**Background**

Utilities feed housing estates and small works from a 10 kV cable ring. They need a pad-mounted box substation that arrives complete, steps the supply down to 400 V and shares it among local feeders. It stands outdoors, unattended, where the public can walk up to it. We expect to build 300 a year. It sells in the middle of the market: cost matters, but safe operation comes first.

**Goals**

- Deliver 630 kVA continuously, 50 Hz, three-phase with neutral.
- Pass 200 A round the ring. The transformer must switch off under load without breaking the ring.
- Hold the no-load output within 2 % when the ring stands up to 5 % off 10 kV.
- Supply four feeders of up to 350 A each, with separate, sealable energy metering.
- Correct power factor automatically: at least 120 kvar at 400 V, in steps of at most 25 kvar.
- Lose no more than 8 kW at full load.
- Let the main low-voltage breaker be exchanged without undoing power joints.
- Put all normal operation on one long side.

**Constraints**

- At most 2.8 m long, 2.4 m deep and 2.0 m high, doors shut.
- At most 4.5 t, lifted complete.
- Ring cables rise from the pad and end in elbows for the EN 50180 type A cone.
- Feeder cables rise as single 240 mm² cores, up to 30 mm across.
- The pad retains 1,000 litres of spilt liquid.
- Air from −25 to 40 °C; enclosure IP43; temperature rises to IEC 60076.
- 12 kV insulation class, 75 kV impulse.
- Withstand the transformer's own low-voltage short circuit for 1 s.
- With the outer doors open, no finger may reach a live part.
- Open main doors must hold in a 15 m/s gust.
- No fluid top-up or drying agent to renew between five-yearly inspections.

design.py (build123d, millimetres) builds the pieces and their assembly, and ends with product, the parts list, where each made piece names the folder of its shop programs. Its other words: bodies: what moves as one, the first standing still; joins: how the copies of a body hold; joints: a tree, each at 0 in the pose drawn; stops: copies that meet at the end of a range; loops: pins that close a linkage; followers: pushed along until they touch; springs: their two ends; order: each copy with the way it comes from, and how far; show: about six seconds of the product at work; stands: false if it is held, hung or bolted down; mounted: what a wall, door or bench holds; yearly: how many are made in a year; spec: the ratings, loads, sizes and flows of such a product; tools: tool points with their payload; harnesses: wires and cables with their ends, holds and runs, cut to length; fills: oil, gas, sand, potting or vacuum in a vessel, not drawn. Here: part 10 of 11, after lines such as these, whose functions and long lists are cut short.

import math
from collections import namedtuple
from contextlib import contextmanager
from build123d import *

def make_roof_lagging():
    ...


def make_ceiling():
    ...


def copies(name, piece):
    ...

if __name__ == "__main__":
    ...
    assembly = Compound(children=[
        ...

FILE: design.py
        *copies("Ceiling", make_ceiling()),  # Ceiling
        *copies("Roof lagging", make_roof_lagging()),  # Roof lagging
    ])

product = {
    "name": "Pad-mounted box substation 630 kVA 10/0.4 kV",
    "yearly": 300,
